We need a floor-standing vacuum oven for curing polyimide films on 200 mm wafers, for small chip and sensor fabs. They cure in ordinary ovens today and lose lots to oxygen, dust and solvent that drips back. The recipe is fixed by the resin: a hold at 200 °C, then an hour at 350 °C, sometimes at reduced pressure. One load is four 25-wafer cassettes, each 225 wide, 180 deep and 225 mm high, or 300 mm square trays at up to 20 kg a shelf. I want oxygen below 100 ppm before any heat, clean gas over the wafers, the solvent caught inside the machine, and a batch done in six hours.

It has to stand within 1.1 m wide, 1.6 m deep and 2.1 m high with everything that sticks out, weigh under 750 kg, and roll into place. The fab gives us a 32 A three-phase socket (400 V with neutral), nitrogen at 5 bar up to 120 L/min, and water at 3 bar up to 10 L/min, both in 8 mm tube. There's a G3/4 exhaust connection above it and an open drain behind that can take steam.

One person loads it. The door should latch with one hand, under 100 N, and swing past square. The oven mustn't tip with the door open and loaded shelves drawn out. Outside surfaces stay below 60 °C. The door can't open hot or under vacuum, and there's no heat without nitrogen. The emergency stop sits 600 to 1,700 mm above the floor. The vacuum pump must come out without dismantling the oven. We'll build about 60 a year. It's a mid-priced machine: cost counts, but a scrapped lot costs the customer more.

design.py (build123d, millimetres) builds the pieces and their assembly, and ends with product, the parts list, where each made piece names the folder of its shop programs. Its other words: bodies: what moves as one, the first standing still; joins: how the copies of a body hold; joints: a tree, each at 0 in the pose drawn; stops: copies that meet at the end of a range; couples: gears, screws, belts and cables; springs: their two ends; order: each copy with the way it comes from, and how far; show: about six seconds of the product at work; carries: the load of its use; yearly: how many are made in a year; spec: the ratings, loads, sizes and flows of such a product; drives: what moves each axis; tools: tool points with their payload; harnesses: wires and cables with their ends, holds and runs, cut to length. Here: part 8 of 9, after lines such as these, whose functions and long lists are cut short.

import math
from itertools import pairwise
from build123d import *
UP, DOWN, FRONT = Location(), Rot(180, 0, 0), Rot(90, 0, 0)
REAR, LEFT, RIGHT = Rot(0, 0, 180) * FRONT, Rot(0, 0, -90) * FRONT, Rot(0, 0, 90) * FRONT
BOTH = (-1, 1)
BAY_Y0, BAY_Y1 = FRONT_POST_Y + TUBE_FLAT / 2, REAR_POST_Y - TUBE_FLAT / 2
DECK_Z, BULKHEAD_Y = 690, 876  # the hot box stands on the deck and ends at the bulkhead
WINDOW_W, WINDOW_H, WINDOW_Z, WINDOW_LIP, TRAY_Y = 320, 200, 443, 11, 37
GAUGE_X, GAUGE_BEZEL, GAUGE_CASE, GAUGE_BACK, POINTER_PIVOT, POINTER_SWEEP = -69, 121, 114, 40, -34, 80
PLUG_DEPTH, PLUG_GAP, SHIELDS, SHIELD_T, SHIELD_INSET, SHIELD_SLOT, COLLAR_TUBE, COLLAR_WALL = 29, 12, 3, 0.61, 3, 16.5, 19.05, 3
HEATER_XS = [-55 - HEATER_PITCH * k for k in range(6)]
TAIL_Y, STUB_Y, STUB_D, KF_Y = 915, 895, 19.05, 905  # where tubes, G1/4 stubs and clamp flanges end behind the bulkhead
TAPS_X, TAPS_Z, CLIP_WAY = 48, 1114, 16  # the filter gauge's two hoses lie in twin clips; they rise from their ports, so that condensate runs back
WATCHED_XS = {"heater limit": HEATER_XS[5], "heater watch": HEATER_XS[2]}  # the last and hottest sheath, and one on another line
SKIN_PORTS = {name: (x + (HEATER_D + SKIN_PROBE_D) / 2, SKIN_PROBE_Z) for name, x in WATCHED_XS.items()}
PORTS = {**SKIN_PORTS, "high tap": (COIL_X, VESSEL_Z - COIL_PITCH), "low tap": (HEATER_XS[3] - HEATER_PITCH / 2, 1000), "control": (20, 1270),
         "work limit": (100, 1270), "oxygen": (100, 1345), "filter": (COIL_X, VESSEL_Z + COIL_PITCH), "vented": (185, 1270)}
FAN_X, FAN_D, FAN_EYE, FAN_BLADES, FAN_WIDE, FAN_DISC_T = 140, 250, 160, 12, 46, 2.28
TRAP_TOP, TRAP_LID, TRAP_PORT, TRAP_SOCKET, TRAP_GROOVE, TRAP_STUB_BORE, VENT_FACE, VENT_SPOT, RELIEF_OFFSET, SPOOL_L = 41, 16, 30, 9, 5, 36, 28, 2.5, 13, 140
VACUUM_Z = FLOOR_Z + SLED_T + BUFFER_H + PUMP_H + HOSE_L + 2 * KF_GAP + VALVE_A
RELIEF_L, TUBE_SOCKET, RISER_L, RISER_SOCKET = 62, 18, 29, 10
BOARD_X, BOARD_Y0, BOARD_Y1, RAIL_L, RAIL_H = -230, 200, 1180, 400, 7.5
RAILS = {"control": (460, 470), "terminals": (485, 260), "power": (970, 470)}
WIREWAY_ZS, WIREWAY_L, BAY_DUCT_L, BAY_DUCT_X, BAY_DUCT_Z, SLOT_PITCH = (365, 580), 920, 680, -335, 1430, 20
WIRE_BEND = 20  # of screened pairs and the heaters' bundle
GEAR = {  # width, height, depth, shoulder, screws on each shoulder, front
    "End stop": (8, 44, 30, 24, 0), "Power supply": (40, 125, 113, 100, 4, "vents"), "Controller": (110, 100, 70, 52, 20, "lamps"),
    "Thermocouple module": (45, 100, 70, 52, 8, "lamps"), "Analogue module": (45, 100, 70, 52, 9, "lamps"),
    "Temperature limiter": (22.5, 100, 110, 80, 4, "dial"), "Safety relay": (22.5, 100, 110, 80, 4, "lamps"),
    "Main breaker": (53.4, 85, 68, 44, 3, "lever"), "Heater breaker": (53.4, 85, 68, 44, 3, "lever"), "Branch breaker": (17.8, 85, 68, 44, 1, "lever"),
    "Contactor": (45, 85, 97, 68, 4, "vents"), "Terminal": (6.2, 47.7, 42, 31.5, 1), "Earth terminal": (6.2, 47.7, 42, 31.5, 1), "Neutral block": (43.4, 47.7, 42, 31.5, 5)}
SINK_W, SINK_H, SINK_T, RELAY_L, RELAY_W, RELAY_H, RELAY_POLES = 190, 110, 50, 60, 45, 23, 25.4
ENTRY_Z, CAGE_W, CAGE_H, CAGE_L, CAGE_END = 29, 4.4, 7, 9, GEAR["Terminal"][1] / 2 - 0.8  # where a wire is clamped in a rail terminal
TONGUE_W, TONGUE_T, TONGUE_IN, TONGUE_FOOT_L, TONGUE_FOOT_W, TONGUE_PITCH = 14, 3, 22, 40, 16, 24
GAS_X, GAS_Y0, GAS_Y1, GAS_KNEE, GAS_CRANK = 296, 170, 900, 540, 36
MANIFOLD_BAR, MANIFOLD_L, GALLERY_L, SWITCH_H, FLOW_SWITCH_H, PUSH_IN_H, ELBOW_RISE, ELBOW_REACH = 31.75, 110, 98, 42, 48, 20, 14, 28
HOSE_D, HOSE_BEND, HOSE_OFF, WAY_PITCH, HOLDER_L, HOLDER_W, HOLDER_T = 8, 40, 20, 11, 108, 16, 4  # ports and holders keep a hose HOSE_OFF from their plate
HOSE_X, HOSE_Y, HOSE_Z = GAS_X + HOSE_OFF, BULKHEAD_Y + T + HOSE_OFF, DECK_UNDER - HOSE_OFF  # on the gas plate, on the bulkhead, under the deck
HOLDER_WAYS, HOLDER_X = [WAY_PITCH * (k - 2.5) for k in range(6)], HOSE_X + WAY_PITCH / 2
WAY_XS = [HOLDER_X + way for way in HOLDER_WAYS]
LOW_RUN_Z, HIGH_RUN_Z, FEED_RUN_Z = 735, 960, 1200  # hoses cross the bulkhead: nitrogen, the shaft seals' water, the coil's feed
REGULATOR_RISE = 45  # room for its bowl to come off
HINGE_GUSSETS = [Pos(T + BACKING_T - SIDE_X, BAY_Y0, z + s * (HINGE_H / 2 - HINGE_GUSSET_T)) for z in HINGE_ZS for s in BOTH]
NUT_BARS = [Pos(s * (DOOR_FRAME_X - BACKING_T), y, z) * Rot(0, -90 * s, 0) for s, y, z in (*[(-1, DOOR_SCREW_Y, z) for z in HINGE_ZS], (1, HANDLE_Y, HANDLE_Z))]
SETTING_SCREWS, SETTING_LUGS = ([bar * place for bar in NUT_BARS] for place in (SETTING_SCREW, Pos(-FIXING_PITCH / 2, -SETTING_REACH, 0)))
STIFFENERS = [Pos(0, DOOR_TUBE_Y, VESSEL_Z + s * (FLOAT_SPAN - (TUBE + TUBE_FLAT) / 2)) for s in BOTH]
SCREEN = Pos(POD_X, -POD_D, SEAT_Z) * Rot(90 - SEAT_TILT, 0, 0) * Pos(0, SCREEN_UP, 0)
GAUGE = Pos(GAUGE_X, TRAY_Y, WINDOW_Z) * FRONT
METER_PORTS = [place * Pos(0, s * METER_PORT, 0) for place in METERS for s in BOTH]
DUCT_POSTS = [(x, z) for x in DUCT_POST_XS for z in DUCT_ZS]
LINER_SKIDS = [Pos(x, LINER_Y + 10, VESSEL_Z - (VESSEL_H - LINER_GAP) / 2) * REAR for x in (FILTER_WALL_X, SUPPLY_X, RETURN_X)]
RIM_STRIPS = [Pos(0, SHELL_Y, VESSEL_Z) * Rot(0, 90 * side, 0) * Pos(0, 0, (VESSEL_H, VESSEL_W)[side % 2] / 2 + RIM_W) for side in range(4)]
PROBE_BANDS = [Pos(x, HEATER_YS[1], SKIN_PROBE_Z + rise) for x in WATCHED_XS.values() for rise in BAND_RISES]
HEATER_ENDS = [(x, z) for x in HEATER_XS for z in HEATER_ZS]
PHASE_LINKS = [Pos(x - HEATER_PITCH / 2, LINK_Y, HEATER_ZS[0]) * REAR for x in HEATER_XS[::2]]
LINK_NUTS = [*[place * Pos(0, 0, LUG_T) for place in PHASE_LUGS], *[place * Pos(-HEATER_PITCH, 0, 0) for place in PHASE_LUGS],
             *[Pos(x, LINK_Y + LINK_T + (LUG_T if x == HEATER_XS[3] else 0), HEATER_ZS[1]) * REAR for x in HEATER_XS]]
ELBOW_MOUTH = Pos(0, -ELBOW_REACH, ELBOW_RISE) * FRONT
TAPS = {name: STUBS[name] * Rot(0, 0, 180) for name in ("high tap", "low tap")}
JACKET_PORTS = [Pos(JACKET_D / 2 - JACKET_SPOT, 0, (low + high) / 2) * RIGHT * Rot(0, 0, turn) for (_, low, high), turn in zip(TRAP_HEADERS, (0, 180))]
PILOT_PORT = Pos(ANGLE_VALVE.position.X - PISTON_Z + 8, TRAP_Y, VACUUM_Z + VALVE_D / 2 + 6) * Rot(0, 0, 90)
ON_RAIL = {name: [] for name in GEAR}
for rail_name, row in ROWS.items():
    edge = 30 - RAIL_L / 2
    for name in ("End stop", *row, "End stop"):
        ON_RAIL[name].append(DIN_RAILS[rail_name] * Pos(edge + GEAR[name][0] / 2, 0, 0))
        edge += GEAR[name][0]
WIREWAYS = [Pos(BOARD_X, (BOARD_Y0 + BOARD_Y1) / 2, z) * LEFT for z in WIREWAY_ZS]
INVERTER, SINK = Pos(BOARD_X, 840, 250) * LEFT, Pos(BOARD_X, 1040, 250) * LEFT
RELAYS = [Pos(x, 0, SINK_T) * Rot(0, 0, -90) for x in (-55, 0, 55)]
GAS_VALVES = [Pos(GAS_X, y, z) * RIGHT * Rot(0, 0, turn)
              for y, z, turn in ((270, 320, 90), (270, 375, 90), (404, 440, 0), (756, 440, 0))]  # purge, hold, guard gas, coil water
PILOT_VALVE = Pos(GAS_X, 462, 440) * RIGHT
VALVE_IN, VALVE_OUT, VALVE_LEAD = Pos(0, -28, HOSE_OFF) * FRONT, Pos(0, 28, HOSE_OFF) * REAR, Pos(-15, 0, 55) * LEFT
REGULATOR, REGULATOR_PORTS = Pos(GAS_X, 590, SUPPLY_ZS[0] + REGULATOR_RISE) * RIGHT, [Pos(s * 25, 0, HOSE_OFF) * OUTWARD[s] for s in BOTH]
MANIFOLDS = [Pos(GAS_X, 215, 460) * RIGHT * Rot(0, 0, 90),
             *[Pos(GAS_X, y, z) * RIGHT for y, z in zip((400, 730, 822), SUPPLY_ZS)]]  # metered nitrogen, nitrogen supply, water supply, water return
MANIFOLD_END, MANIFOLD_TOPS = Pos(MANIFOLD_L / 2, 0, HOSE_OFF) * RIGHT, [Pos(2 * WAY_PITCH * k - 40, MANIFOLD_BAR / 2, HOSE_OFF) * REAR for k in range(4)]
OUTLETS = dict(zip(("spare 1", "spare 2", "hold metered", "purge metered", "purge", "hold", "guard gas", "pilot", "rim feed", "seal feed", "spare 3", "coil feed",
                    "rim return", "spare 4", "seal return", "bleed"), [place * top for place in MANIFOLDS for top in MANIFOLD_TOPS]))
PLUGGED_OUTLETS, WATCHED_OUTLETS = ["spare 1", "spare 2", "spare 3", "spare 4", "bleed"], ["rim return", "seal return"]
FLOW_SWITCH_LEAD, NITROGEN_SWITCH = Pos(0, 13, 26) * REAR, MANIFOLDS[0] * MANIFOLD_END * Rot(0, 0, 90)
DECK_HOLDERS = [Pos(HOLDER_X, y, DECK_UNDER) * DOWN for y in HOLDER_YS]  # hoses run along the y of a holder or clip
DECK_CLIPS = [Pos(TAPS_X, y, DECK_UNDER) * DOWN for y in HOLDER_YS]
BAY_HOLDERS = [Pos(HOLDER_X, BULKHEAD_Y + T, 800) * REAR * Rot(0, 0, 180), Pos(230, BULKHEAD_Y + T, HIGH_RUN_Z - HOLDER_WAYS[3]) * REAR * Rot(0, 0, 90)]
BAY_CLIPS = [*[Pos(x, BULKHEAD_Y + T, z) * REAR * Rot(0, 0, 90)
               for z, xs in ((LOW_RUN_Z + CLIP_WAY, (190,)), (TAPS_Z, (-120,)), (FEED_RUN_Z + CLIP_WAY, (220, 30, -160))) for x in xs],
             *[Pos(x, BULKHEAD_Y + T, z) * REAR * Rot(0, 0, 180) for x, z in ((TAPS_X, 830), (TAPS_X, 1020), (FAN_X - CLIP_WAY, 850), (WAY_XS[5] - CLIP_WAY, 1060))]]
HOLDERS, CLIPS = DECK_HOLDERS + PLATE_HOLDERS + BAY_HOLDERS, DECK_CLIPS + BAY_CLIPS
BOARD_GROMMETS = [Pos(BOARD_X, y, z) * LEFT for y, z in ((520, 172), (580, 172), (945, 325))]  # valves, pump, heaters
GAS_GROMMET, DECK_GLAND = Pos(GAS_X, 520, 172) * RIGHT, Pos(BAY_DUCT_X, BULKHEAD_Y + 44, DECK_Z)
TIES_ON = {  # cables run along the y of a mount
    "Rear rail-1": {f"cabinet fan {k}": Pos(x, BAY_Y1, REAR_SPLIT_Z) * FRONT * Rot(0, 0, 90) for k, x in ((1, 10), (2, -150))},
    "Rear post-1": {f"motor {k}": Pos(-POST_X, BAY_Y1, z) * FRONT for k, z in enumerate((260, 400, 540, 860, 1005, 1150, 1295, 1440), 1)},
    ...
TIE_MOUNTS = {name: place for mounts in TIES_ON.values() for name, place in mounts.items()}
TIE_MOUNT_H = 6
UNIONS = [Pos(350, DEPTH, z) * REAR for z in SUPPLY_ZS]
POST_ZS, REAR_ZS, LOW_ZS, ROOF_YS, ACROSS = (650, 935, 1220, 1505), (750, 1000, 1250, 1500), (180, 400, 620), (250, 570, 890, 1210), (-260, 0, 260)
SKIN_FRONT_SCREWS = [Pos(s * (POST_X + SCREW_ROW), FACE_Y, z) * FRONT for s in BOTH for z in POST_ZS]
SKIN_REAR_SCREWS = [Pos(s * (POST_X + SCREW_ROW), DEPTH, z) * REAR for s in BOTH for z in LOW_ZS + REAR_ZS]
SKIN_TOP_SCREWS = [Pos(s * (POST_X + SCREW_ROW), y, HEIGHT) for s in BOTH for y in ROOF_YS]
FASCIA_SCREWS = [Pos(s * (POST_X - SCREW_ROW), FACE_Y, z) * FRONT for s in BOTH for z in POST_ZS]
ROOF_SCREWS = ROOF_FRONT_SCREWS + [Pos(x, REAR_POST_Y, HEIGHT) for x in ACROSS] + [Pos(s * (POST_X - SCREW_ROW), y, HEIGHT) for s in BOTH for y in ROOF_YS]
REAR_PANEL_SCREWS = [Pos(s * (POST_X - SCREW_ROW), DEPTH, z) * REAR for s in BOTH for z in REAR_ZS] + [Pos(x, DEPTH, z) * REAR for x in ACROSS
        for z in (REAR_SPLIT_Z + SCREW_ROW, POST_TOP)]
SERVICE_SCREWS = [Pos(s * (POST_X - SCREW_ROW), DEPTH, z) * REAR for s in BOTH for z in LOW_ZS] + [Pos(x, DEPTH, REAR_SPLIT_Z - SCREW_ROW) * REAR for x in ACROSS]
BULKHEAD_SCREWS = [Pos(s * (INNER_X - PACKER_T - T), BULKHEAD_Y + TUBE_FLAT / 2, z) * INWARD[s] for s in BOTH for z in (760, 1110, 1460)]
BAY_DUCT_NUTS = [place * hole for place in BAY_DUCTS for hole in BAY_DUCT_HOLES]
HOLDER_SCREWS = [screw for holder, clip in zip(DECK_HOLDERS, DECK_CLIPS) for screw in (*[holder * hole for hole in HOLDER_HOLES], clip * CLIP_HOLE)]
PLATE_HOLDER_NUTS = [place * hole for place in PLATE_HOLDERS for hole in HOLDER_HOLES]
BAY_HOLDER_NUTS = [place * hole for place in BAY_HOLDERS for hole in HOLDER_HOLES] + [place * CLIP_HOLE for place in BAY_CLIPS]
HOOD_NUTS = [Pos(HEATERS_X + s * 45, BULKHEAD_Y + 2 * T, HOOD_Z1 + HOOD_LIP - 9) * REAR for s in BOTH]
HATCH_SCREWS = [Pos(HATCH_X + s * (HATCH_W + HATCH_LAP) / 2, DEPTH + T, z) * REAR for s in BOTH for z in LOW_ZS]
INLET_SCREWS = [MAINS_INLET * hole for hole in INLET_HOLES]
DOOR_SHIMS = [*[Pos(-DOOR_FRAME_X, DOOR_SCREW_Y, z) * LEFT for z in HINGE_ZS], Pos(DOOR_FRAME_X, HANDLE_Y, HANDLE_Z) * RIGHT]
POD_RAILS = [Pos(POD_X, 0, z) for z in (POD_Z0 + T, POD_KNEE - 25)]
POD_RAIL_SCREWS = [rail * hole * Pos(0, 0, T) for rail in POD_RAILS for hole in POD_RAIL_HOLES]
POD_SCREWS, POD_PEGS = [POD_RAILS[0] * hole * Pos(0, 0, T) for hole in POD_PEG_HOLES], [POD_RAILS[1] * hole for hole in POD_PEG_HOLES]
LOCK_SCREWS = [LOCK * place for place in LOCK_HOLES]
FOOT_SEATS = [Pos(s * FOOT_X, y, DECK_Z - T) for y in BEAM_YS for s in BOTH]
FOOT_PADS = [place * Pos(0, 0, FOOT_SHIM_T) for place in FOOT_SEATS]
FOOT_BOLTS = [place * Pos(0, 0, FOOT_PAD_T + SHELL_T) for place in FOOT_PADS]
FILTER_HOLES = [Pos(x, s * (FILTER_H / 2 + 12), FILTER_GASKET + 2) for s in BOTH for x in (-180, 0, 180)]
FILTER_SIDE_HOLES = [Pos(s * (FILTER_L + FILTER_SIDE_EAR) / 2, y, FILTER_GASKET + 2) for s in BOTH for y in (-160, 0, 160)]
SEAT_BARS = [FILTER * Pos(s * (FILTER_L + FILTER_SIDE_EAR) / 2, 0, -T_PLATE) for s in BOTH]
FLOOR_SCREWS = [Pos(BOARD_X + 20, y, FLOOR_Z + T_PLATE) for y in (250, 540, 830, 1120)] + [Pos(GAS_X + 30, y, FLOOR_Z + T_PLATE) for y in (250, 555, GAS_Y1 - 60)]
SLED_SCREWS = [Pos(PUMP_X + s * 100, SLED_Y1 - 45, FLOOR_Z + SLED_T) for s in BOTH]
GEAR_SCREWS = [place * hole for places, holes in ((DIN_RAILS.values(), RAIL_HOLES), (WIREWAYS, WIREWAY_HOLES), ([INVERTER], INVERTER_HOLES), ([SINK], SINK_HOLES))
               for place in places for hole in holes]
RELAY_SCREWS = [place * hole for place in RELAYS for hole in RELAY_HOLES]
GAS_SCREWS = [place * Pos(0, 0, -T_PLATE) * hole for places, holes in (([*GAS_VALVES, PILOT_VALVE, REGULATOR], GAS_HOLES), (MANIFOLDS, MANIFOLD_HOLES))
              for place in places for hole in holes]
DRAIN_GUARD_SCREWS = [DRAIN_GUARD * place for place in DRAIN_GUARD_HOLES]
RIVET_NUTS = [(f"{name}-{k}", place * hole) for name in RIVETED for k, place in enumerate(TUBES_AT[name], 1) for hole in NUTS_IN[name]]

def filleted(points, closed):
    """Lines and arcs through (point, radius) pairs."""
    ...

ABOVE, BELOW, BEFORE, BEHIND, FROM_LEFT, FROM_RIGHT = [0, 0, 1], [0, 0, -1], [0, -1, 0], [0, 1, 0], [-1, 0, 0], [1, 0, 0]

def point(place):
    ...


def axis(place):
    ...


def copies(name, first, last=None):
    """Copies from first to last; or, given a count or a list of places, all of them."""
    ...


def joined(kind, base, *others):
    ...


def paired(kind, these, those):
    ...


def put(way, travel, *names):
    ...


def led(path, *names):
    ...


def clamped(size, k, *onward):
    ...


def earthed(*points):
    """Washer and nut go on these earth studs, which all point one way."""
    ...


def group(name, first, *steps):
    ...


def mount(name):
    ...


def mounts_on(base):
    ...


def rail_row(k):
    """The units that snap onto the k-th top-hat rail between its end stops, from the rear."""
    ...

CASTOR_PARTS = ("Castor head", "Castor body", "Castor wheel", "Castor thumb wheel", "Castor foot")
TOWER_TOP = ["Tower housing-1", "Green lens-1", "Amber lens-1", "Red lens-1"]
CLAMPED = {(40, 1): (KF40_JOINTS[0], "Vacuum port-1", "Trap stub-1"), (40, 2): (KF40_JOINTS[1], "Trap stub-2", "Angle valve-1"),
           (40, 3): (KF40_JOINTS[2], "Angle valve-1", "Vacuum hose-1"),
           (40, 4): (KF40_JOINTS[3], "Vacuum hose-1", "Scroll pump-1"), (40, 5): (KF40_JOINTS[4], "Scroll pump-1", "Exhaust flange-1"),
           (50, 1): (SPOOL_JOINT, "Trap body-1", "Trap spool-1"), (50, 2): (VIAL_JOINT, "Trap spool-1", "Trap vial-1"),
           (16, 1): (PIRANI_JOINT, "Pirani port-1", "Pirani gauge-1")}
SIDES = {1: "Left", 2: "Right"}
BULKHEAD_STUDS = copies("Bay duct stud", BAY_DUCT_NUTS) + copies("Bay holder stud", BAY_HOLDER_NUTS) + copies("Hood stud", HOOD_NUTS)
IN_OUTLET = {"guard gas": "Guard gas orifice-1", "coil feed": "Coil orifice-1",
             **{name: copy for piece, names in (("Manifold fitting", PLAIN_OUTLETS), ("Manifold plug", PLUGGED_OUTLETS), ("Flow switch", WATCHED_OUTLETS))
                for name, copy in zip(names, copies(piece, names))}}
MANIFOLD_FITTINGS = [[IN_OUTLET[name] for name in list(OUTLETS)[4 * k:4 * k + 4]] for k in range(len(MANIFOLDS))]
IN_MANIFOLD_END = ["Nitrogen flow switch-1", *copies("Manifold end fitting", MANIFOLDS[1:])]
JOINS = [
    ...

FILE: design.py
    *joined("weld", "Liner half-1", "Liner half-2", "Liner ring-1", "Filter wall-1", "Coil comb-1", "Duct cleat-1", copies("Liner skid", LINER_SKIDS)),
    *joined("weld", "Liner half-2", "Liner ring-2", "Filter wall-1", "Duct cleat-2"),
    *[[f"Probe band-{2 * k - n}", base, "tie"] for k, x in enumerate(WATCHED_XS.values(), 1) for n in (0, 1)
      for base in (f"Heater-{HEATER_XS.index(x) + 1}", f"Heater thermocouple-{k}")],
    *paired("weld", copies("Vessel rib", 1, 3), copies("Vessel rib", 4, 6)),
    *joined("weld", "Vessel rib-1", copies("Locating foot", 2)), *joined("weld", "Vessel rib-3", copies("Vessel foot", 2)),
    *joined("weld", "Lower shell-1", copies("Foot web", FOOT_BOLTS)), *paired("weld", copies("Foot web", FOOT_BOLTS), copies("Locating foot", 2) + copies("Vessel foot", 2)),
    *joined("weld", "Filter wall-1", copies("Filter seat bar", SEAT_BARS)), ["Exhaust riser-1", "Vent pipe-1", "weld"],
    *paired("crimp", copies("Probe gland", SKIN_PORTS), copies("Heater thermocouple", SKIN_PORTS)),
    *joined("weld", "Door flange-1", copies("Rim strip", RIM_STRIPS), "Guard gas pipe-1"), *joined("weld", "Rim tube-1", copies("Rim strip", RIM_STRIPS)),
    *joined("weld", "Cooling coil-1", copies("Coil sleeve", 2)), *joined("press", "Door flange-1", "Inner gasket-1", "Outer gasket-1"),
    # The nut of each compression fitting swages a ferrule onto its tube, and can be undone
    *joined("crimp", "Cooling coil-1", "Coil tee-1", "Coil union-1"), ["Coil union-1", "Coil drain pipe-1", "crimp"],
    ["Vent fitting-1", "Vent pipe-1", "crimp"], ["Relief valve-1", "Relief pipe-1", "crimp"],
    *joined("crimp", "Rim tube-1", copies("Rim reducer", 2)), ["Guard gas elbow-1", "Guard gas pipe-1", "crimp"],
    *joined("weld", "Rear wall-1", "Heater comb-1", "Earth post-1"), ["Inlet ring-1", "Fan wall-1", "weld"],
    *[join for base in ("Rear wall-1", "Fan neck-1", "Neck flange-1") for join in joined("weld", base, copies("Neck gusset", 4))],
    *joined("weld", "Rear wall-1", copies("Coil sleeve", 2), "Fan neck-1", "Vacuum port-1", "Pirani port-1", copies("Port stub", PORTS), copies("Plenum post", DUCT_POSTS)),
    *paired("weld", copies("Tap tube", 2), copies("Port stub", 3, 4)), ["Neck flange-1", "Fan neck-1", "weld"], ["Check pin-1", "Exhaust valve body-1", "press"],
    *joined("weld", "Supply wall-1", copies("Shelf rail", 1, 2)), *joined("weld", "Return wall-1", copies("Shelf rail", 3, 4)),
    *paired("rests", copies("Wafer cassette", 2), copies("Shelf", 2)),

    *joined("weld", "Fan disc-1", "Fan hub-1", copies("Fan blade", FAN_BLADES)), *joined("weld", "Fan shroud-1", copies("Fan blade", FAN_BLADES)),
    # The shaft's seats are ground to k5, and the seals are sold oversize; both are drawn at their nominal size
    *joined("press", "Fan shaft-1", copies("Bearing inner ring", 2)), *joined("press", "Bearing block-1", copies("Lip seal", 2)),
    ["Trap baffle-1", "Trap core-1", "weld"], ["Trap core-1", "Trap body-1", "press"],  # shrunk in, with the body at 150 C
    *joined("weld", "Trap body-1", "Trap jacket-1", copies("Trap stub", 2)), ["Pump exhaust pipe-1", "Exhaust flange-1", "weld"],
    *[[f"KF{size} {half}-{k}", flange, "clamp"] for (size, k), (_, *flanges) in CLAMPED.items() for half in ("clamp", "clamp jaw") for flange in flanges],
    *[join for k in (1, 2, 3) for join in joined("clamp", f"Top-hat rail-{k}", copies("End stop", 2 * k - 1, 2 * k))],
    *[[unit, f"Top-hat rail-{k}", "snap"] for k in (1, 2, 3) for unit, *_ in rail_row(k)],
]

FRAME_STEPS = [
    {"put": ["Plinth end-1"]}, put(ABOVE, 100, copies("Plinth side", 2)), put(ABOVE, 100, "Plinth end-2", copies("Pump bearer", 2)),
    put(BELOW, 70, copies("Castor pad", 4)),
    group("floor", "Floor pan-1", put(BELOW, 20, copies("Floor nut", FLOOR_SCREWS), copies("Sled nut", SLED_SCREWS), copies("Panel earth stud", 3, 4)),
          put(ABOVE, 30, "Earth stud-2", copies("Sled guide", 2))),
    put(ABOVE, 100, "@floor"),
    put(ABOVE, 100, copies("Front post", 2), copies("Rear post", 2), copies("Latch post", 2)),
    put(FROM_LEFT, 100, "Deck side rail-1", copies("Hinge backing", 2)), put(FROM_RIGHT, 100, "Deck side rail-2", "Keeper backing-1"),
    put(BEHIND, 60, copies("Hinge gusset", HINGE_GUSSETS)),
    put(ABOVE, 950, "Lock rail-1", "Deck cross rail-1", "Rear rail-1", copies("Vessel beam", 2)), put(ABOVE, 950, copies("Beam sleeve", 4)),
    group("deck", "Deck-1", put(BELOW, 20, "Panel earth stud-5")), put(ABOVE, 900, "@deck"), put(ABOVE, 900, copies("Bulkhead post", 2)), put(BEHIND, 30, "Earth stud-3"),
    put(ABOVE, 100, "Left top rail-1", "Right top rail-1"), put(ABOVE, 100, "Rear top rail-1"),
    # The frame is coated here
    *[put(way, 30, [f"Rivet nut-{k}" for k, (_, place) in enumerate(RIVET_NUTS, 1) if axis(place) == way]) for way in (BEFORE, BEHIND, ABOVE, BELOW, FROM_LEFT, FROM_RIGHT)],
    *earthed(2, 8, 9, 10), *earthed(3), led([[0, 0, -20], [60, 0, 0]], "Tower grommet-1"), put(ABOVE, 900, "Lock grommet-1"),
    led([[0, 5, 0], [-60, 0, 0], [0, -100, 0]], mounts_on("Front post-2")),
    *[put(BELOW, 50, [f"{name}-{k}" for name in CASTOR_PARTS]) for k in (1, 2, 3, 4)],
]

BASE_STEPS = [
    group("switchgear", "Gear plate-1", put(FROM_RIGHT, 50, copies("Gear nut", GEAR_SCREWS), copies("Gear plate grommet", BOARD_GROMMETS), mounts_on("Gear plate-1")),
          put(FROM_LEFT, 50, "Fan inverter-1", "Relay heat sink-1", copies("Top-hat rail", RAILS), copies("Wiring duct", WIREWAYS)),
          put(FROM_LEFT, 160, copies("Gear screw", GEAR_SCREWS), copies("Solid state relay", RELAYS)), put(FROM_LEFT, 160, copies("Relay screw", RELAY_SCREWS)),
          *[put(way, RAIL_L, f"End stop-{k}") for way, stops in ((BEFORE, (1, 2, 3, 4)), (BEHIND, (6, 5))) for k in stops]),
    put(BEHIND, 1100, "@switchgear"), *[put(FROM_LEFT, 260, unit) for k in (1, 2, 3) for unit in rail_row(k)],
    group("gas panel", "Gas plate-1", put(FROM_LEFT, 80, copies("Plate holder stud", PLATE_HOLDER_NUTS)),
          *[step for k, fittings in enumerate(MANIFOLD_FITTINGS, 1) for step in (
              group(f"manifold {k}", f"Manifold-{k}", put(axis(MANIFOLDS[k - 1] * MANIFOLD_END), 15, IN_MANIFOLD_END[k - 1]),
                    put(axis(MANIFOLDS[k - 1] * MANIFOLD_TOPS[0]), 30, fittings)), put(FROM_RIGHT, 60, f"@manifold {k}"))],
          put(FROM_RIGHT, 60, "Nitrogen regulator-1", "Pilot valve-1", "Gas plate grommet-1", copies("Solenoid valve", GAS_VALVES), copies("Hose holder", 4, 6),
              mounts_on("Gas plate-1")),
          put(FROM_LEFT, 80, copies("Gas plate screw", GAS_SCREWS)), put(FROM_RIGHT, 100, copies("Plate holder nut", PLATE_HOLDER_NUTS))),
    led([[-10, 0, 0], [0, -1020, 0]], "@gas panel"), led([[0, 0, 12], [0, 1150, 0]], copies("Floor screw", FLOOR_SCREWS)), put(FROM_LEFT, 40, copies("Plate packer", 4)),
    put(BELOW, 70, copies("Gear plate screw", 2), copies("Gas top screw", 2)),
    put(BELOW, 70, copies("Hose holder", DECK_HOLDERS), copies("Hose clip", DECK_CLIPS)), put(BELOW, 70, copies("Holder screw", HOLDER_SCREWS)),
    group("pump", "Pump sled-1", put(ABOVE, 30, copies("Pump buffer", 4)), put(ABOVE, 100, "Scroll pump-1"), put(ABOVE, 15, copies("Pump nut", 4))),
    put(BEHIND, 750, "@pump"), put(ABOVE, 100, copies("Sled screw", SLED_SCREWS)),
    led([[0, -20, 0], [0, 0, 900]], mounts_on("Rear rail-1"), mounts_on("Rear top rail-1")), led([[0, -5, 0], [-60, 0, 0]], mounts_on("Rear post-1")),
    led([[0, 0, 13], [0, -1100, 0]], mounts_on("Floor pan-1")), put(BEFORE, 150, mounts_on("Lock rail-1")),
]
VESSEL_STEPS = [
    group("filter wall", "Filter wall-1", put(FROM_LEFT, 70, copies("Filter nut", FILTER_HOLES), copies("Filter seat bar", SEAT_BARS)), put(BEHIND, 550, copies("Duct nut", 2))),
    group("liner", "Liner half-1", put(ABOVE, 50, "Liner half-2"), put(BELOW, 320, "Liner ring-1", copies("Liner skid", LINER_SKIDS)), put(ABOVE, 320, "Liner ring-2")),
    group("flange", "Door flange-1", put(BEHIND, 30, copies("Rim strip", RIM_STRIPS), "Guard gas pipe-1"), put(BEHIND, 150, "Rim tube-1")),
    group("shell", "Lower shell-1", put(ABOVE, 50, "Upper shell-1"), put(BEFORE, 150, "@flange"), put(BEHIND, 700, "@liner")),
    group("vessel", "Rear wall-1", put(BEHIND, 150, "Fan neck-1", "Vacuum port-1", "Pirani port-1", "Earth post-1", copies("Port stub", PORTS), copies("Coil sleeve", 2)),
          put(BEHIND, 150, copies("Neck gusset", 4)), put(BEHIND, 50, "Neck flange-1"),
          put(BEFORE, 200, "Cooling coil-1", copies("Tap tube", 2), "Heater comb-1", copies("Plenum post", DUCT_POSTS)), put(FROM_LEFT, 50, "Coil comb-1"),
          put(BEFORE, 700, "@shell"), put(BELOW, 400, copies("Vessel rib", 1, 3)), put(ABOVE, 400, copies("Vessel rib", 4, 6)),
          put(BELOW, 160, copies("Locating foot", 2), copies("Vessel foot", 2)), put(BELOW, 200, copies("Foot web", FOOT_BOLTS)),
          put(BEFORE, 600, "@filter wall"), put(BEFORE, 700, copies("Duct cleat", 2)),
          # The weldment is stress relieved here, and then its flange is faced and grooved
          put(BEFORE, 700, copies("Heater seal", HEATER_ENDS)), put(BEFORE, 850, copies("Heater", HEATER_XS)),
          put(BEHIND, 160, copies("Heater washer", HEATER_ENDS)), put(BEHIND, 160, copies("Heater nut", HEATER_ENDS))),
    put(ABOVE, 900, copies("Foot shim", FOOT_SEATS)), put(ABOVE, 900, "Floor wool-1", copies("Foot pad", FOOT_PADS)), put(ABOVE, 950, "@vessel"), put(ABOVE, 60, copies("Foot bush", 4)),
    put(ABOVE, 60, copies("Foot washer", 4)),
    *[led([[0, 0, -85], [150 * s, 0, 0]], f"Foot bolt-{k}", f"Foot bolt-{k + 2}") for k, s in zip(SIDES, BOTH)],
    put(ABOVE, 60, copies("Foot nut", 4)), put(BELOW, 30, copies("Rim reducer", 2), "Guard gas elbow-1"),
    led([[0, 160, 0], [0, 0, 800]], "Rear wool-1"),
    group("bulkhead", "Bulkhead-1", put(BEFORE, 20, BULKHEAD_STUDS)), led([[0, 80, 0], [0, 0, 900]], "@bulkhead"),
    put(BEHIND, 400, copies("Bulkhead packer", BULKHEAD_SCREWS)), put(FROM_RIGHT, 30, copies("Bulkhead screw", 1, 3)), put(FROM_LEFT, 30, copies("Bulkhead screw", 4, 6)),
    put(ABOVE, 900, "Deck gland-1"), put(BELOW, 30, "Deck gland nut-1"),
    put(BEHIND, 420, copies("Bay duct", 2), copies("Hose holder", 7, 8), copies("Hose clip", 4, len(CLIPS)), "Star bar-1", copies("Phase link", PHASE_LINKS)),
    put(BEHIND, 420, copies("Bay duct nut", BAY_DUCT_NUTS), copies("Bay holder nut", BAY_HOLDER_NUTS)),
    put(FROM_LEFT, 150, "Left wool-1"), put(ABOVE, 200, "Roof wool-1"),
]
FAN_STEPS = [
    group("shaft", "Fan shaft-1", put(BEFORE, 230, "Bearing inner ring-1", "Bearing outer ring-1"), put(BEHIND, 130, "Bearing spacer-1"),
          put(BEHIND, 60, "Bearing inner ring-2", "Bearing outer ring-2"),
          put(BEHIND, 60, "Wave washer-1"), put(ABOVE, 30, "Coupling key-1"), put(BEHIND, 40, "Coupling hub-1"),
          put(ABOVE, 30, "Coupling screw-1"), put(BEHIND, 30, "Coupling spider-1")),
    group("cartridge", "Bearing block-1", *[put(BEHIND, 130, name) for name in ("Lip seal-1", "Seal spacer-1", "Lip seal-2")], put(BEFORE, 30, "Block ring-1"),
          put(BEHIND, 320, "@shaft"), put(BELOW, 30, "Nitrogen check valve-1"),
          put(ABOVE, 30, "Wheel key-1"),  # only now, when the shaft has passed the lips
          put(BELOW, 30, copies("Block fitting", 2)), put(FROM_LEFT, 30, "Block plug-1"), put(BEHIND, 80, "Motor lantern-1"),
          led([[0, 24, 0], [-60, 0, 0]], "Lantern screw-1", "Lantern screw-4"), led([[0, 24, 0], [60, 0, 0]], copies("Lantern screw", 2, 3))),
    put(BEHIND, 600, "@cartridge"), put(BEHIND, 400, copies("Block screw", 4)),
    group("motor", ["Motor housing-1", "Motor cowl-1", "Motor shaft-1"], put(BEFORE, 40, "Coupling hub-2"), put(ABOVE, 120, "Coupling screw-2")),
    put(BEHIND, 300, "@motor"), led([[0, -18, 0], [-600, 0, 0]], "Motor screw-1", "Motor screw-4"), led([[0, -18, 0], [300, 0, 0]], copies("Motor screw", 2, 3)),
    group("wheel", "Fan hub-1", put(BEFORE, 30, "Fan disc-1"), put(BEFORE, 30, copies("Fan blade", FAN_BLADES)), put(BEFORE, 30, "Fan shroud-1")),
    put(BEFORE, 750, "@wheel"), *[put(BEFORE, 750, f"Wheel {name}-1") for name in ("washer", "sleeve", "lock washer", "screw")],
    put(BEHIND, 400, copies("Probe gland", SKIN_PORTS)), {"put": copies("Heater thermocouple", SKIN_PORTS), "in_place": "threaded"},
    {"put": copies("Probe band", PROBE_BANDS), "in_place": "tied"}, put(BEHIND, 400, "Cooling leg-1"),
    group("fan wall", "Fan wall-1", put(BEFORE, 30, "Inlet ring-1")), put(BEFORE, 700, "@fan wall"),
    put(BEFORE, 700, copies("Baffle post", DUCT_POSTS)), put(BEFORE, 650, "Back baffle-1"),
    *[led([[30, 0, 0], [0, -620, 0]], name) for name in ("Filter gasket-1", ["HEPA filter-1", "Filter pleats-1"])], put(FROM_RIGHT, 120, copies("Filter screw", FILTER_HOLES)),
    put(FROM_RIGHT, 120, copies("Filter side screw", FILTER_SIDE_HOLES)),
    group("supply duct", "Supply wall-1", put(FROM_RIGHT, 60, copies("Shelf rail", 1, 2))), put(BEFORE, 620, "@supply duct"),
    group("return duct", "Return wall-1", put(FROM_LEFT, 60, copies("Shelf rail", 3, 4))), put(BEFORE, 620, "@return duct"), put(BEFORE, 620, copies("Duct screw", 8)),
    put(BEFORE, 620, copies("Shelf", 2)), put(BEFORE, 400, copies("Wafer cassette", 2)),
    put(BEHIND, 720, "Oxygen sensor-1", copies("Work thermocouple", 2), "Filter thermocouple-1", "Vented switch-1", copies("Stub fitting", 2), "Coil tee-1", "Coil union-1"),
    led([[0, 0, 10], [0, 400, 0]], "Vacuum breaker-1"), put(BEHIND, 420, copies("Link nut", LINK_NUTS), "Earth screw-1"),
]
VACUUM_STEPS = [
    put(ABOVE, 30, "KF40 ring-5"), group("exhaust", "Exhaust flange-1", put(ABOVE, 30, "Pump exhaust pipe-1")), led([[0, 0, 5], [0, 450, 0]], "@exhaust"), *clamped(40, 5),
    group("core", "Trap core-1", put(ABOVE, 30, "Trap baffle-1")),
    group("trap", "Trap body-1", put(BELOW, 130, "Trap jacket-1"), put(BEFORE, 30, "Trap stub-1"), put(FROM_LEFT, 30, "Trap stub-2"), put(BELOW, 200, "@core"),
          put(FROM_RIGHT, 30, copies("Jacket fitting", JACKET_PORTS)),
          put(BEHIND, 30, "Vent fitting-1"), put(ABOVE, 30, "Relief valve-1"),
          put(FROM_LEFT, 30, "KF40 ring-2"), put(FROM_LEFT, 30, "Angle valve-1", "Angle valve poppet-1"), *clamped(40, 2), put(ABOVE, 30, "Pilot fitting-1")),
    put(BEHIND, 400, "KF40 ring-1", "KF16 ring-1"), led([[0, 100, 0], [0, 0, 90], [0, 350, 0]], "@trap"), put(BEHIND, 400, "Pirani gauge-1"),
    *clamped(40, 1, [0, 10, 0], [0, 0, 100], [0, 400, 0]), *clamped(16, 1),
    put(ABOVE, 30, "KF40 ring-4"), put(BELOW, 30, "KF40 ring-3"), put(BEHIND, 350, "Vacuum hose-1"), *clamped(40, 3), *clamped(40, 4),
    *[step for k, (below, s) in enumerate(zip(("Trap spool-1", "Trap vial-1"), BOTH), 1) for step in (
        *[led([[0, 0, -10], [0, 120, 0], [0, 0, -100], [0, 300, 0]], name) for name in (f"KF50 ring-{k}", below)], *clamped(50, k, [0, 0, s * SPOOL_L / 2], [0, 400, 0]))],
    group("vent", "Vent pipe-1", put(ABOVE, 30, "Exhaust riser-1")), led([[0, TUBE_SOCKET + 2, 0], [0, 0, 750]], "@vent"),
]
SKIN_STEPS = [
    put(FROM_RIGHT, 150, "Right wool-1"),  # over the lock's wires
    group("left skin", "Left skin-1", put(FROM_LEFT, 30, "Base elbow-1"), put(FROM_RIGHT, 30, "Base elbow nut-1")), put(FROM_LEFT, 60, "@left skin"),
    group("right skin", "Right skin-1", put(FROM_LEFT, 30, copies("Skin nut", LOCK_SCREWS)), put(FROM_RIGHT, 30, "Door lock-1"),
          put(FROM_RIGHT, 60, copies("Lock screw", LOCK_SCREWS))), put(FROM_RIGHT, 60, "@right skin"),
    group("fascia", "Fascia-1", put(BELOW, 20, copies("Fascia nut", ACROSS))), put(BEFORE, 130, "@fascia"), put(ABOVE, 60, "Roof-1"),
    put(BEFORE, 100, copies("Skin front screw", SKIN_FRONT_SCREWS), copies("Fascia screw", FASCIA_SCREWS), "Inner gasket-1", "Outer gasket-1"),
    put(BEHIND, 50, copies("Skin rear screw", SKIN_REAR_SCREWS)),
    put(ABOVE, 50, copies("Skin top screw", SKIN_TOP_SCREWS), copies("Roof screw", ROOF_SCREWS)),
    put(ABOVE, 50, "Tower foot-1", TOWER_TOP), led([[0, 0, 17], [-60, 0, 0]], copies("Tower screw", 2)),
    group("exhaust valve", "Exhaust valve body-1", put(ABOVE, 90, "Seat ring-1"), put(ABOVE, 90, "Check ball-1"), put(FROM_RIGHT, 50, "Check pin-1")),
    put(ABOVE, 330, "Roof grommet-1", "Riser ring-1"), put(ABOVE, 330, "@exhaust valve"),
    group("front cover", "Front cover-1", put(BEHIND, 100, copies("Cover strap", 2), copies("Tray stud", 4), "Window rim-1"), put(BEHIND, 100, "Window rim-2"),
          put(BEHIND, 100, "Instrument tray-1"),
          put(BEHIND, 100, copies("Tray washer", 4)), put(BEHIND, 100, copies("Tray nut", 4)),
          put(BEFORE, 80, [f"Gauge {name}-1" for name in ("case", "dial", "mask", "window", "pointer")]),
          *[put(BEFORE, 60, [f"Flow meter {name}-{k}" for name in ("back", "body", "knob", "float")]) for k in SIDES],
          put(BEHIND, 80, "Gauge clamp-1", copies("Flow meter nut", 4)), put(BEHIND, 50, copies("Gauge screw", 2))),
    put(BEFORE, 100, "@front cover"), led([[0, 110, 0], [-60, 0, 0]], copies("Cover screw", 1, 3)), led([[0, 110, 0], [60, 0, 0]], copies("Cover screw", 4, 6)),
]
DOOR_STEPS = [
    group("pod", "Control pod-1", put(BEHIND, 60, "Screen seat-1"), put(BEHIND, 60, copies("Screen cheek", 2), "Pod strap-1"),
          put(axis(SCREEN), 70, "Touch panel-1", "Touch screen-1"),
          put(axis(SCREEN * REAR), 5, copies("Screen clamp", 1, 2)), put(axis(SCREEN * FRONT), 5, copies("Screen clamp", 3, 4)),
          put(BEFORE, 30, "Stop guard-1"), put(BEFORE, 60, "Stop body-1", "Stop head-1"), put(BEHIND, 60, "Stop ring-1"), put(BEHIND, 60, "Stop contacts-1"),
          put(FROM_RIGHT, 40, "USB socket-1", "Reset button-1"), led([[-35, 0, 0], [0, 60, 0]], "Socket ring-1", "Socket ring-3")),
    group("door frame", "Hinge bar-1", put(FROM_RIGHT, 30, "Door tube-1", "Lower door tube-1"), put(FROM_RIGHT, 30, "Latch bar-1"),
          put(BEFORE, 70, copies("Door stiffener", STIFFENERS), copies("Setting lug", SETTING_LUGS)),
          put(BEHIND, 60, copies("Nut bar", NUT_BARS)), put(BEHIND, 60, copies("Setting screw", SETTING_SCREWS)), led([[5, 0, 0], [0, 60, 0]], mounts_on("Hinge bar-1"))),
    group("plate", "Sealing plate-1", put(BEHIND, 30, copies("Pan spacer", 4)), put(BEFORE, 30, copies("Plate boss", 4)), put(BEHIND, 50, copies("Shield collar", 4)),
          *[put(BEHIND, 50, layer) for k in range(1, SHIELDS + 1) for layer in (f"Heat shield-{k}", copies("Shield collar", 4 * k + 1, 4 * k + 4))],
          put(BEHIND, 50, "Inner pan-1"), *[put(BEHIND, 30, copies(f"Inner pan {name}", 4)) for name in ("washer", "lock washer", "screw")],
          put(BEFORE, 90, "Door wool-1", copies("Plate spring", 4)), put(BEFORE, 100, "@door frame"), put(BEFORE, 70, copies("Plate guide screw", 4))),
    group("door back", "Door back-1", put(BELOW, 20, copies("Door back nut", 1, 4)), put(ABOVE, 20, copies("Door back nut", 5, 8))),
    *[step for k in (1, 2) for step in (
        group(f"leaf {k}", f"Door leaf-{k}", put(ABOVE, 50, f"Hinge bush-{2 * k - 1}"), put(BELOW, 50, f"Hinge bush-{2 * k}")),
        group(f"hinge {k}", f"Cabinet leaf-{k}", put(BEFORE, 30, f"@leaf {k}"), put(ABOVE, 110, f"Hinge pin-{k}"), put(FROM_LEFT, 20, f"Hinge clip-{k}")))],
    group("handle", "Cam hook-1", put(FROM_RIGHT, 30, "Handle hub-1"), put(BELOW, 30, "Handle rod-1"), put(FROM_LEFT, 30, "Handle bush-1"),
          put(BELOW, 70, "Handle grip-1")),
    group("keeper", "Keeper roller-1", put(FROM_LEFT, 30, "Roller bearing cup-1", "Roller bearing needles-1")),
    group("door", "Door pan-1", put(ABOVE, 30, "Earth stud-1"), *earthed(1), put(FROM_RIGHT, 20, copies("Elbow nut", 2)),
          put(BEFORE, 20, "Pod grommet-1", copies("Pod rail", POD_RAILS)), put(BEHIND, 120, copies("Pod rail screw", POD_RAIL_SCREWS)),
          put(BELOW, 30, copies("Pod peg screw", POD_PEGS)), led([[0, 0, -6], [0, -40, 0]], "@pod"), put(BELOW, 30, copies("Pod screw", POD_SCREWS)),
          put(BEHIND, 120, "@plate"), put(BEHIND, 60, copies("Door shim", DOOR_SHIMS)),
          put(FROM_LEFT, 30, "@hinge 1"), put(FROM_LEFT, 30, "@hinge 2"), put(FROM_LEFT, 30, "Door elbow-1"),
          put(FROM_LEFT, 60, copies("Door hinge screw", 6), copies("Elbow screw", 2)),
          put(FROM_RIGHT, 30, "Latch plate-1", "Handle stop-1"), put(FROM_RIGHT, 60, copies("Latch screw", 2)), put(FROM_RIGHT, 60, "@handle"),
          put(FROM_RIGHT, 80, "Latch pivot-1"),
          put(BEHIND, 100, "@door back"), put(ABOVE, 30, copies("Door back screw", 1, 4)), put(BELOW, 50, copies("Door back screw", 5, 8))),
    put(FROM_RIGHT, 60, "Latch plate-2"), put(FROM_RIGHT, 80, copies("Latch screw", 3, 4)),
    put(BEFORE, 200, "@door"), put(FROM_LEFT, 60, copies("Cabinet hinge screw", 6)), put(FROM_RIGHT, 80, "@keeper"), put(FROM_RIGHT, 80, "Latch pivot-2"),
    led([[0, 0, -TONGUE_IN - 3], [60, 0, 0]], "Lock tongue-1"), put(FROM_RIGHT, 60, copies("Tongue screw", 2)),
]
CLOSING_STEPS = [
    led([[-20, 0, 0], [0, 1100, 0]], copies("Wiring duct lid", WIREWAYS)), put(BEHIND, 420, "Bay duct lid-1"),
    led([[0, 20, 0], [-78, 0, 0], [0, 190, 0], [78, 0, 0], [0, 200, 0]], "Bay duct lid-2"),
    put(BEHIND, 420, "Terminal hood-1"), put(BEHIND, 420, copies("Hood nut", HOOD_NUTS)),
    put(BEHIND, 400, "Coil drain pipe-1"), led([[0, 0, TUBE_SOCKET + 2], [20, 0, 0], [0, 400, 0]], "Relief pipe-1"),
    put(BEHIND, 80, copies("Pipe saddle", 2)), put(ABOVE, 50, "Saddle screw-1"),
    *[step for (k, side), out, back in zip(SIDES.items(), (FROM_LEFT, FROM_RIGHT), (FROM_RIGHT, FROM_LEFT)) for step in (
        group(f"panel {k}", f"{side} panel-1", put(back, 30, f"Earth stud-{k + 3}"), *earthed(k + 3), put(out, 60, f"Panel latch-{k}", f"Panel latch key-{k}"),
              put(back, 60, f"Panel latch nut-{k}")),
        put(out, 100, f"@panel {k}"), led([[20 * back[0], 0, 0], [0, 650, 0]], f"Panel latch cam-{k}"))],
    group("service panel", "Service panel-1", put(BEFORE, 20, copies("Hatch nut", HATCH_SCREWS), copies("Inlet nut", INLET_SCREWS)),
          put(BEHIND, 50, "Mains inlet-1", "Network socket-1", "Panel earth stud-1", copies("Bulkhead union", UNIONS)),
          put(BEFORE, 40, "Socket ring-2", "Isolator body-1", copies("Union nut", UNIONS)), *earthed(6),
          put(BEHIND, 80, "Isolator plate-1", "Isolator knob-1"), put(BEHIND, 80, copies("Isolator screw", 4), copies("Inlet screw", INLET_SCREWS))),
    put(BEHIND, 100, "@service panel"), put(BEHIND, 80, copies("Service panel screw", SERVICE_SCREWS)),
    group("hatch", "Pump hatch-1", put(BEHIND, 20, "Exhaust grommet-1")), put(BEHIND, 80, "@hatch"), put(BEHIND, 80, copies("Hatch screw", HATCH_SCREWS)),
    group("rear panel", "Rear panel-1", put(BEFORE, 20, copies("Cabinet fan nut", 4), copies("Drain guard nut", DRAIN_GUARD_SCREWS)), put(BEHIND, 20, "Panel earth stud-2"), *earthed(7),
          put(BEHIND, 140, "Cabinet fan-1"), put(BEHIND, 30, copies("Cabinet fan screw", 4))),
    put(BEHIND, 160, "@rear panel"),
    put(BEHIND, 50, copies("Rear panel screw", REAR_PANEL_SCREWS)),
    put(BEHIND, 60, "Drain guard-1"), put(BEHIND, 80, copies("Drain guard screw", DRAIN_GUARD_SCREWS)),
]


def terminals(copy, place, pitch, nets, by="ferrule", **more):
    """A row of terminals along the x of a place, named by their nets; the wires leave along its z."""
    nets = nets.split()
    return {"on": copy, "by": by, "at": point(place), "out": axis(place),
            "pins": {net: point(place * Pos(pitch * (k - (len(nets) - 1) / 2), 0, 0)) for k, net in enumerate(nets)}, **more}


def lock_plug(mate, way):
    """One half of the pair under the deck, where the lock's wires join the rest."""
    return {"by": "Micro-Fit 2x3", "mates": mate, "at": [-10, BAY_Y0, 654], "out": way, "row": BEHIND, "nets": LOCK_NETS.split()}


def on_rail(name, k, s, x, pitch, nets, shift=0):
    """The upper (1) or lower (-1) terminals of a unit on a top-hat rail, from the rear."""
    return terminals(f"{name}-{k}", ON_RAIL[name][k - 1] * Pos(shift, s * GEAR[name][1] / 2, BOARD_X - x) * Rot(-90 * s, 0, 0), pitch, nets)


def on_strip(k, s, nets, name="Terminal"):
    """The same for a row of rail terminals, with the k-th in its middle."""
    pitch = GEAR[name][0]
    return on_rail(name, k, s, STRIP_X, pitch, nets, 0 if len(nets.split()) % 2 else pitch / 2)


def on_relay(k, s, across, height, nets):
    """The load (1) or control (-1) terminals of a solid state relay."""
    place = SINK * Pos(RELAYS[k - 1].position.X + across, s * RELAY_L / 2, SINK_T + height) * Rot(-90 * s, 0, 0)
    return terminals(f"Solid state relay-{k}", place, RELAY_POLES, nets)


def to_duct(name, end, x):
    """A branch that goes through the nearest slot into the wiring duct that the terminals face."""
    (start, y, z), s = end["at"], end["out"][2]
    duct = min((level for level in WIREWAY_ZS if s * (level - z) > 0), key=lambda level: abs(level - z))
    middle = WIREWAYS[0].position.Y
    slot = middle + SLOT_PITCH * round((y - middle) / SLOT_PITCH)
    return name, end, [max(start, BOARD_X - 48), slot, duct - 22 * s], [x, slot, duct]


def power(name, unit, k, s, pitch, nets):
    return to_duct(name, on_rail(unit, k, s, POWER_X, pitch, nets), POWER_X)


def control(name, unit, k, s, nets, tier=0):
    return to_duct(name, on_rail(unit, k, s, CONTROL_X - 18 * tier, 5, nets), CONTROL_X)


def sensor(name, copy, place, x, nets):
    """A branch that rises through the slot at x into the duct over the ports."""
    back, rise = point(place * Pos(0, 0, 40)), min(BAY_DUCT_Z - 45 - place.position.Z, 80)
    way = [point(place), back, [x, back[1], back[2] + rise], *[[x - a, BAY_Y, BAY_DUCT_Z - b] for a, b in ((0, 45), (0, 0), (30, 0))]]
    return name, terminals(copy, place, 3, nets, "screw"), *swept(way, WIRE_BEND, 10), way[-1]


def rounded(corners, radius):
    """The line through these corners, each bent on the radius or on what its legs leave room for."""
    points = [Vector(*corner) for corner in corners]
    legs = [b - a for a, b in pairwise(points)]
    reach = [0, *[round(math.tan(math.radians(a.get_angle(b)) / 2), 3) for a, b in pairwise(legs)], 0]
    room = [0.99 * leg.length / max(a + b, 0.001) for leg, (a, b) in zip(legs, pairwise(reach))]
    radii = [0, *[min(radius, *both) for both in pairwise(room)], 0]
    return filleted([(point, r if turn else 0) for point, r, turn in zip(points, radii, reach)], False)


def swept(corners, radius, pitch):
    """Points between the ends of that line."""
    curve = rounded(corners, radius)
    steps = math.ceil(curve.length / pitch)
    return [point(Pos(curve @ (k / steps))) for k in range(1, steps)]


def harness(title, after, stations, wire=None, special={}, cable=None, jackets={}, radius=HOSE_BEND):
    """One trunk from the first branch to the last. A station is a corner, a hold, a duct, or a branch: (name, end, corners and holds from there to the trunk).
    Each run is cut to the length of its way, and terminals of one name are chained; N/1 and N/2 are wires of their own on the net N.
    The nets of a jacket are the cores of one cable."""
    ends, holds, runs = {station[0]: station[1] for station in stations if isinstance(station, tuple)}, {}, []

    def run(first, way, last):
        corners, duct = [], {}
        for item in (*way, last):
            if isinstance(item, list):
                corners.append(item)
                continue
            if isinstance(item, dict) and "at" not in item:
                duct = item
                continue
            name = item if isinstance(item, str) else f"hold {len(holds) + 1}"
            if name is not item:
                holds[name] = item
            line = [(ends | holds)[first]["at"], *corners, (ends | holds)[name]["at"]]
            if cable:
                length, corners = rounded(line, radius).length, corners and swept(line, radius, 20)
            else:
                length = sum(map(math.dist, line, line[1:])) - sum(11 if "ring" in ends[end]["by"] else 5 for end in {first, name} & set(ends))
            runs.append({"via": [first, math.ceil(length - 0.01), *corners, name], "dressed": not cable, **duct})
            first, corners = name, []

    node, _, *way = stations[0]
    for station in stations[1:-1]:
        if not isinstance(station, tuple):
            way.append(station)
            continue
        name, _, *branch, fork = station
        if way or fork != holds[node]["at"]:
            before = [holds.get(node), *[item for item in way if "in" not in item]][-1]
            holds[f"{name} fork"] = {"at": fork, "along": list((Vector(*fork) - Vector(*(before if isinstance(before, list) else before["at"]))).normalized())}
            run(node, way, f"{name} fork")
            node, way = f"{name} fork", []
        run(name, branch, node)
    name, _, *branch = stations[-1]
    run(node, way + branch[::-1], name)
    laid = {"name": title, "after": after, "ends": ends, "holds": holds, "runs": runs}
    if cable:
        return laid | {"cables": [{"from": stations[0][0], "to": name, **cable}]}
    contacts = {name: enumerate(end.pop("nets"), 1) if "mates" in end else zip(end["pins"], end["pins"]) for name, end in ends.items()}
    pins, links = [(label, name, f"{name}.{pin}") for name, row in contacts.items() for pin, label in row], {}
    for k, (label, name, pin) in enumerate(pins):
        net, other = label.split("/")[0], next(far for far_label, far_name, far in pins[:k][::-1] + pins[k:] if far_label == label and far_name != name)
        if not any(label in nets for nets in jackets):
            links[frozenset((pin, other))] = [net, other, pin, *special.get(label, special.get(net, wire))]
    return laid | {"wires": list(links.values()), "cables": [jacketed(nets, *[name for net, name, _ in pins if net == nets[0]], *kind) for nets, kind in jackets.items()]}


def earth_lead(title, after, frame_stud, frame_lug, panel_stud, panel_lug, length, sag):
    """From the frame to a panel, with slack enough to reach the nut behind the loosened panel."""
    ends = {name: terminals(copy, lug * way, 0, "PE", "ring M6", row=axis(lug)) for name, copy, lug, way in (("frame", frame_stud, frame_lug, REAR),
                                                                                                              ("panel", panel_stud, panel_lug, FRONT))}
    return {"name": title, "after": after, "ends": ends, "runs": [["frame", length, sag, "panel"]], "wires": [["PE", "frame.PE", "panel.PE", "4 mm2 green-yellow flex", 0]]}


def jacketed(nets, start, end, kind, d, *colours):
    return {"kind": kind, "d": d, "from": start, "to": end, "cores": [[net.split("/")[0], net, net, colour, 0] for net, colour in zip(nets, colours)]}


def cores(kind, d, amps, **colours):
    return {"kind": kind, "d": d, "cores": [[net, net, net, colour, amps] for net, colour in colours.items()] + [["PE", "PE", "PE", "green-yellow", 0]]}


def port(copy, place, out=0):
    return {"on": copy, "by": "fitting", "at": point(place * Pos(0, 0, out)), "out": axis(place)}


def elbow(copy, place):
    return port(copy, place * ELBOW_MOUTH)


def outlet(name):
    return port(IN_OUTLET[name], OUTLETS[name], FLOW_SWITCH_H if name in WATCHED_OUTLETS else PUSH_IN_H)


def manifold(k):
    return port(IN_MANIFOLD_END[k - 1], MANIFOLDS[k - 1] * MANIFOLD_END, PUSH_IN_H if k > 1 else FLOW_SWITCH_H)


def valve(name, side):
    copy, place = VALVES[name]
    return port(copy, place * side)


def from_regulator(k):
    """From its outlet (0) or inlet (1) down to the height of the nitrogen union."""
    place = REGULATOR * REGULATOR_PORTS[k]
    return [port("Nitrogen regulator-1", place), point(place * Pos(0, 0, 25)), point(Pos(0, 0, -REGULATOR_RISE) * place * Pos(0, 0, 65))]


def under_deck(start, way):
    """From a port on the gas plate up into one of the six ways of the holders under the deck."""
    x, y = WAY_XS[way], start["at"][1]
    crank = [[HOSE_X, y, GAS_KNEE - 25], [x, y, HOSE_Z - HOSE_BEND - 10]] if start["at"][2] < GAS_KNEE else []
    return [start, *crank, [x, y, HOSE_Z]]

def across_bay(start, way, z):
    """On round the deck's rear edge, up the bulkhead, and along it to the left at this height."""
    x, y = WAY_XS[way], BULKHEAD_Y + HOLDER_W / 2 + HOSE_BEND
    rise = [[x, y, DECK_Z + 10], [x, HOSE_Y, BAY_HOLDERS[0].position.Z - 25], [x, HOSE_Y, z]] if z > VACUUM_Z else [[x, y, z], [BAY_CLIPS[0].position.X + 25, HOSE_Y, z]]
    return [*under_deck(start, way), [x, y, HOSE_Z], *rise]


def gauge_tap(name, k, s):
    gauge, stub, y = port("Gauge case-1", GAUGE * Pos(s * 30, 0, -GAUGE_BACK) * DOWN), elbow(f"Stub fitting-{k}", TAPS[name]), BULKHEAD_Y + HOLDER_W / 2 + HOSE_BEND
    x, top = TAPS_X + s * CLIP_WAY, TAPS_Z + s * CLIP_WAY
    return [gauge, [gauge["at"][0], BOARD_Y0, WINDOW_Z], [x, BOARD_Y0, HOSE_Z], [x, y, HOSE_Z], [x, y, LOW_RUN_Z - 10], [x, HOSE_Y, LOW_RUN_Z + 50], [x, HOSE_Y, top],
            [stub["at"][0], HOSE_Y, top], stub]


def valve_lead(name, net, *onward):
    """A branch that drops from a valve's coil to the gas plate, where the wires pass under the hoses."""
    copy, place = VALVES[name]
    x, y, z = point(place * VALVE_LEAD * Pos(0, 0, 13))
    return name, terminals(copy, place * VALVE_LEAD, 4, f"{net} 0V", "lead"), [x, y, z], [LOOM_X, y, z], *[[LOOM_X, a or y, b or z] for a, b in onward]


def tied(name, d):
    place = TIE_MOUNTS[name] * Pos(0, 0, TIE_MOUNT_H + d / 2)
    return {"tie": mount(name), "at": point(place), "along": axis(place * REAR)}


def hose(title, start, *way, after="@vent"):
    """From a port over corners to a port; it snaps into each holder and clip that it passes."""
    stations = []
    for a, b in pairwise([start["at"], *way[:-1], way[-1]["at"]]):
        passed = sorted((math.dist(a, at), copy, at) for copy, at in HOSE_GRIPS if math.dist(a, at) + math.dist(at, b) < math.dist(a, b) + 0.001)
        stations += [*[{"by": copy, "at": at, "along": list((Vector(*b) - Vector(*a)).normalized())} for _, copy, at in passed], b]
    return harness(title, after, [("in", start, *stations[:-1]), ("out", way[-1])], cable={"kind": "PFA hose 8x6", "d": HOSE_D})


POWER_X, CONTROL_X, STRIP_X, BAY_Y, (LOW_DUCT, HIGH_DUCT) = BOARD_X - 16, BOARD_X - 36, BOARD_X - ENTRY_Z, DECK_GLAND.position.Y, WIREWAY_ZS
WIRED, PIPED, CONNECTED = "@vent", "Cover screw-4", "Service panel screw-1"  # the steps after which harnesses are laid
EARTH, METER_ENDS = ("2.5 mm2 green-yellow flex", 0), [port(f"Flow meter back-{1 + k // 2}", place * DOWN, 16) for k, place in enumerate(METER_PORTS)]
RELAY_FEEDS = [to_duct(f"relay {k}", on_relay(k, 1, -RELAY_POLES / 2, 8, f"4L{k}"), POWER_X) for k in (1, 2, 3)]
RELAY_YS, GAS_NETS = [(SINK * place).position.Y for place in RELAYS], "V1 V2 V3 V4 V5 0V 24V PURGED WATER"
DOOR_NETS, FLOW_LEADS = "24V 0V A B S11 S1 S21 S2 S33 RESET", [OUTLETS[name] * FLOW_SWITCH_LEAD for name in WATCHED_OUTLETS]
VALVES = {"pilot": ("Pilot valve-1", PILOT_VALVE), **dict(zip(("purge", "hold", "guard gas", "coil feed"), zip(copies("Solenoid valve", GAS_VALVES), GAS_VALVES)))}
HOSE_GRIPS = [(f"{name}-{k}", point(place * Pos(way, 0, HOSE_OFF))) for name, places, ways in (("Hose holder", HOLDERS, HOLDER_WAYS), ("Hose clip", CLIPS, (-CLIP_WAY, CLIP_WAY)))
              for k, place in enumerate(places, 1) for way in ways]
LOOM_X, LOOM_Y, LOOM_Z = tied("gas 1", 5)["at"][0], GAS_VALVES[0].position.Y + 50, TIE_MOUNTS["gas 1"].position.Z
MOTOR_CABLE, PILOT_MOUTH, COIL_MOUTH_Y = 8.4, point(PILOT_PORT * ELBOW_MOUTH), TAIL_Y + ELBOW_RISE
MOTOR_TIES, HEATER_WAY = [tied(name, MOTOR_CABLE) for name in TIES_ON["Rear post-1"] | TIES_ON["Rear top rail-1"]], point(BOARD_GROMMETS[2])[1:]
POST_WAY_Y, TOP_WAY_Z = MOTOR_TIES[-1]["at"][1:]
TYPE_K, SIGNAL_PAIR = ("2x0.22 screened type K extension cable", 3, "green", "white"), ("2x0.14 screened twisted pair cable", 3.6, "brown", "white")
SENSOR_CABLE, SWITCH_CABLE = ("3x0.14 screened cable", 3.9, "black", "brown", "blue"), ("2x0.34 cable", 4, "black", "brown")
TOWER_CABLE, STOP_CABLE = ("5x0.34 cable", 5.2, "red", "yellow", "green", "violet", "black"), ("4x0.25 robot cable", 4.8, "brown", "white", "blue", "black")
STAR_NEUTRAL = on_rail("Neutral block", 1, -1, POWER_X, 0, "N")
LINE_AMPS = {1: 21, 2: 17, 3: 16}  # heaters, with the inverter, the pump, and the cabinet fan and 24 V supply
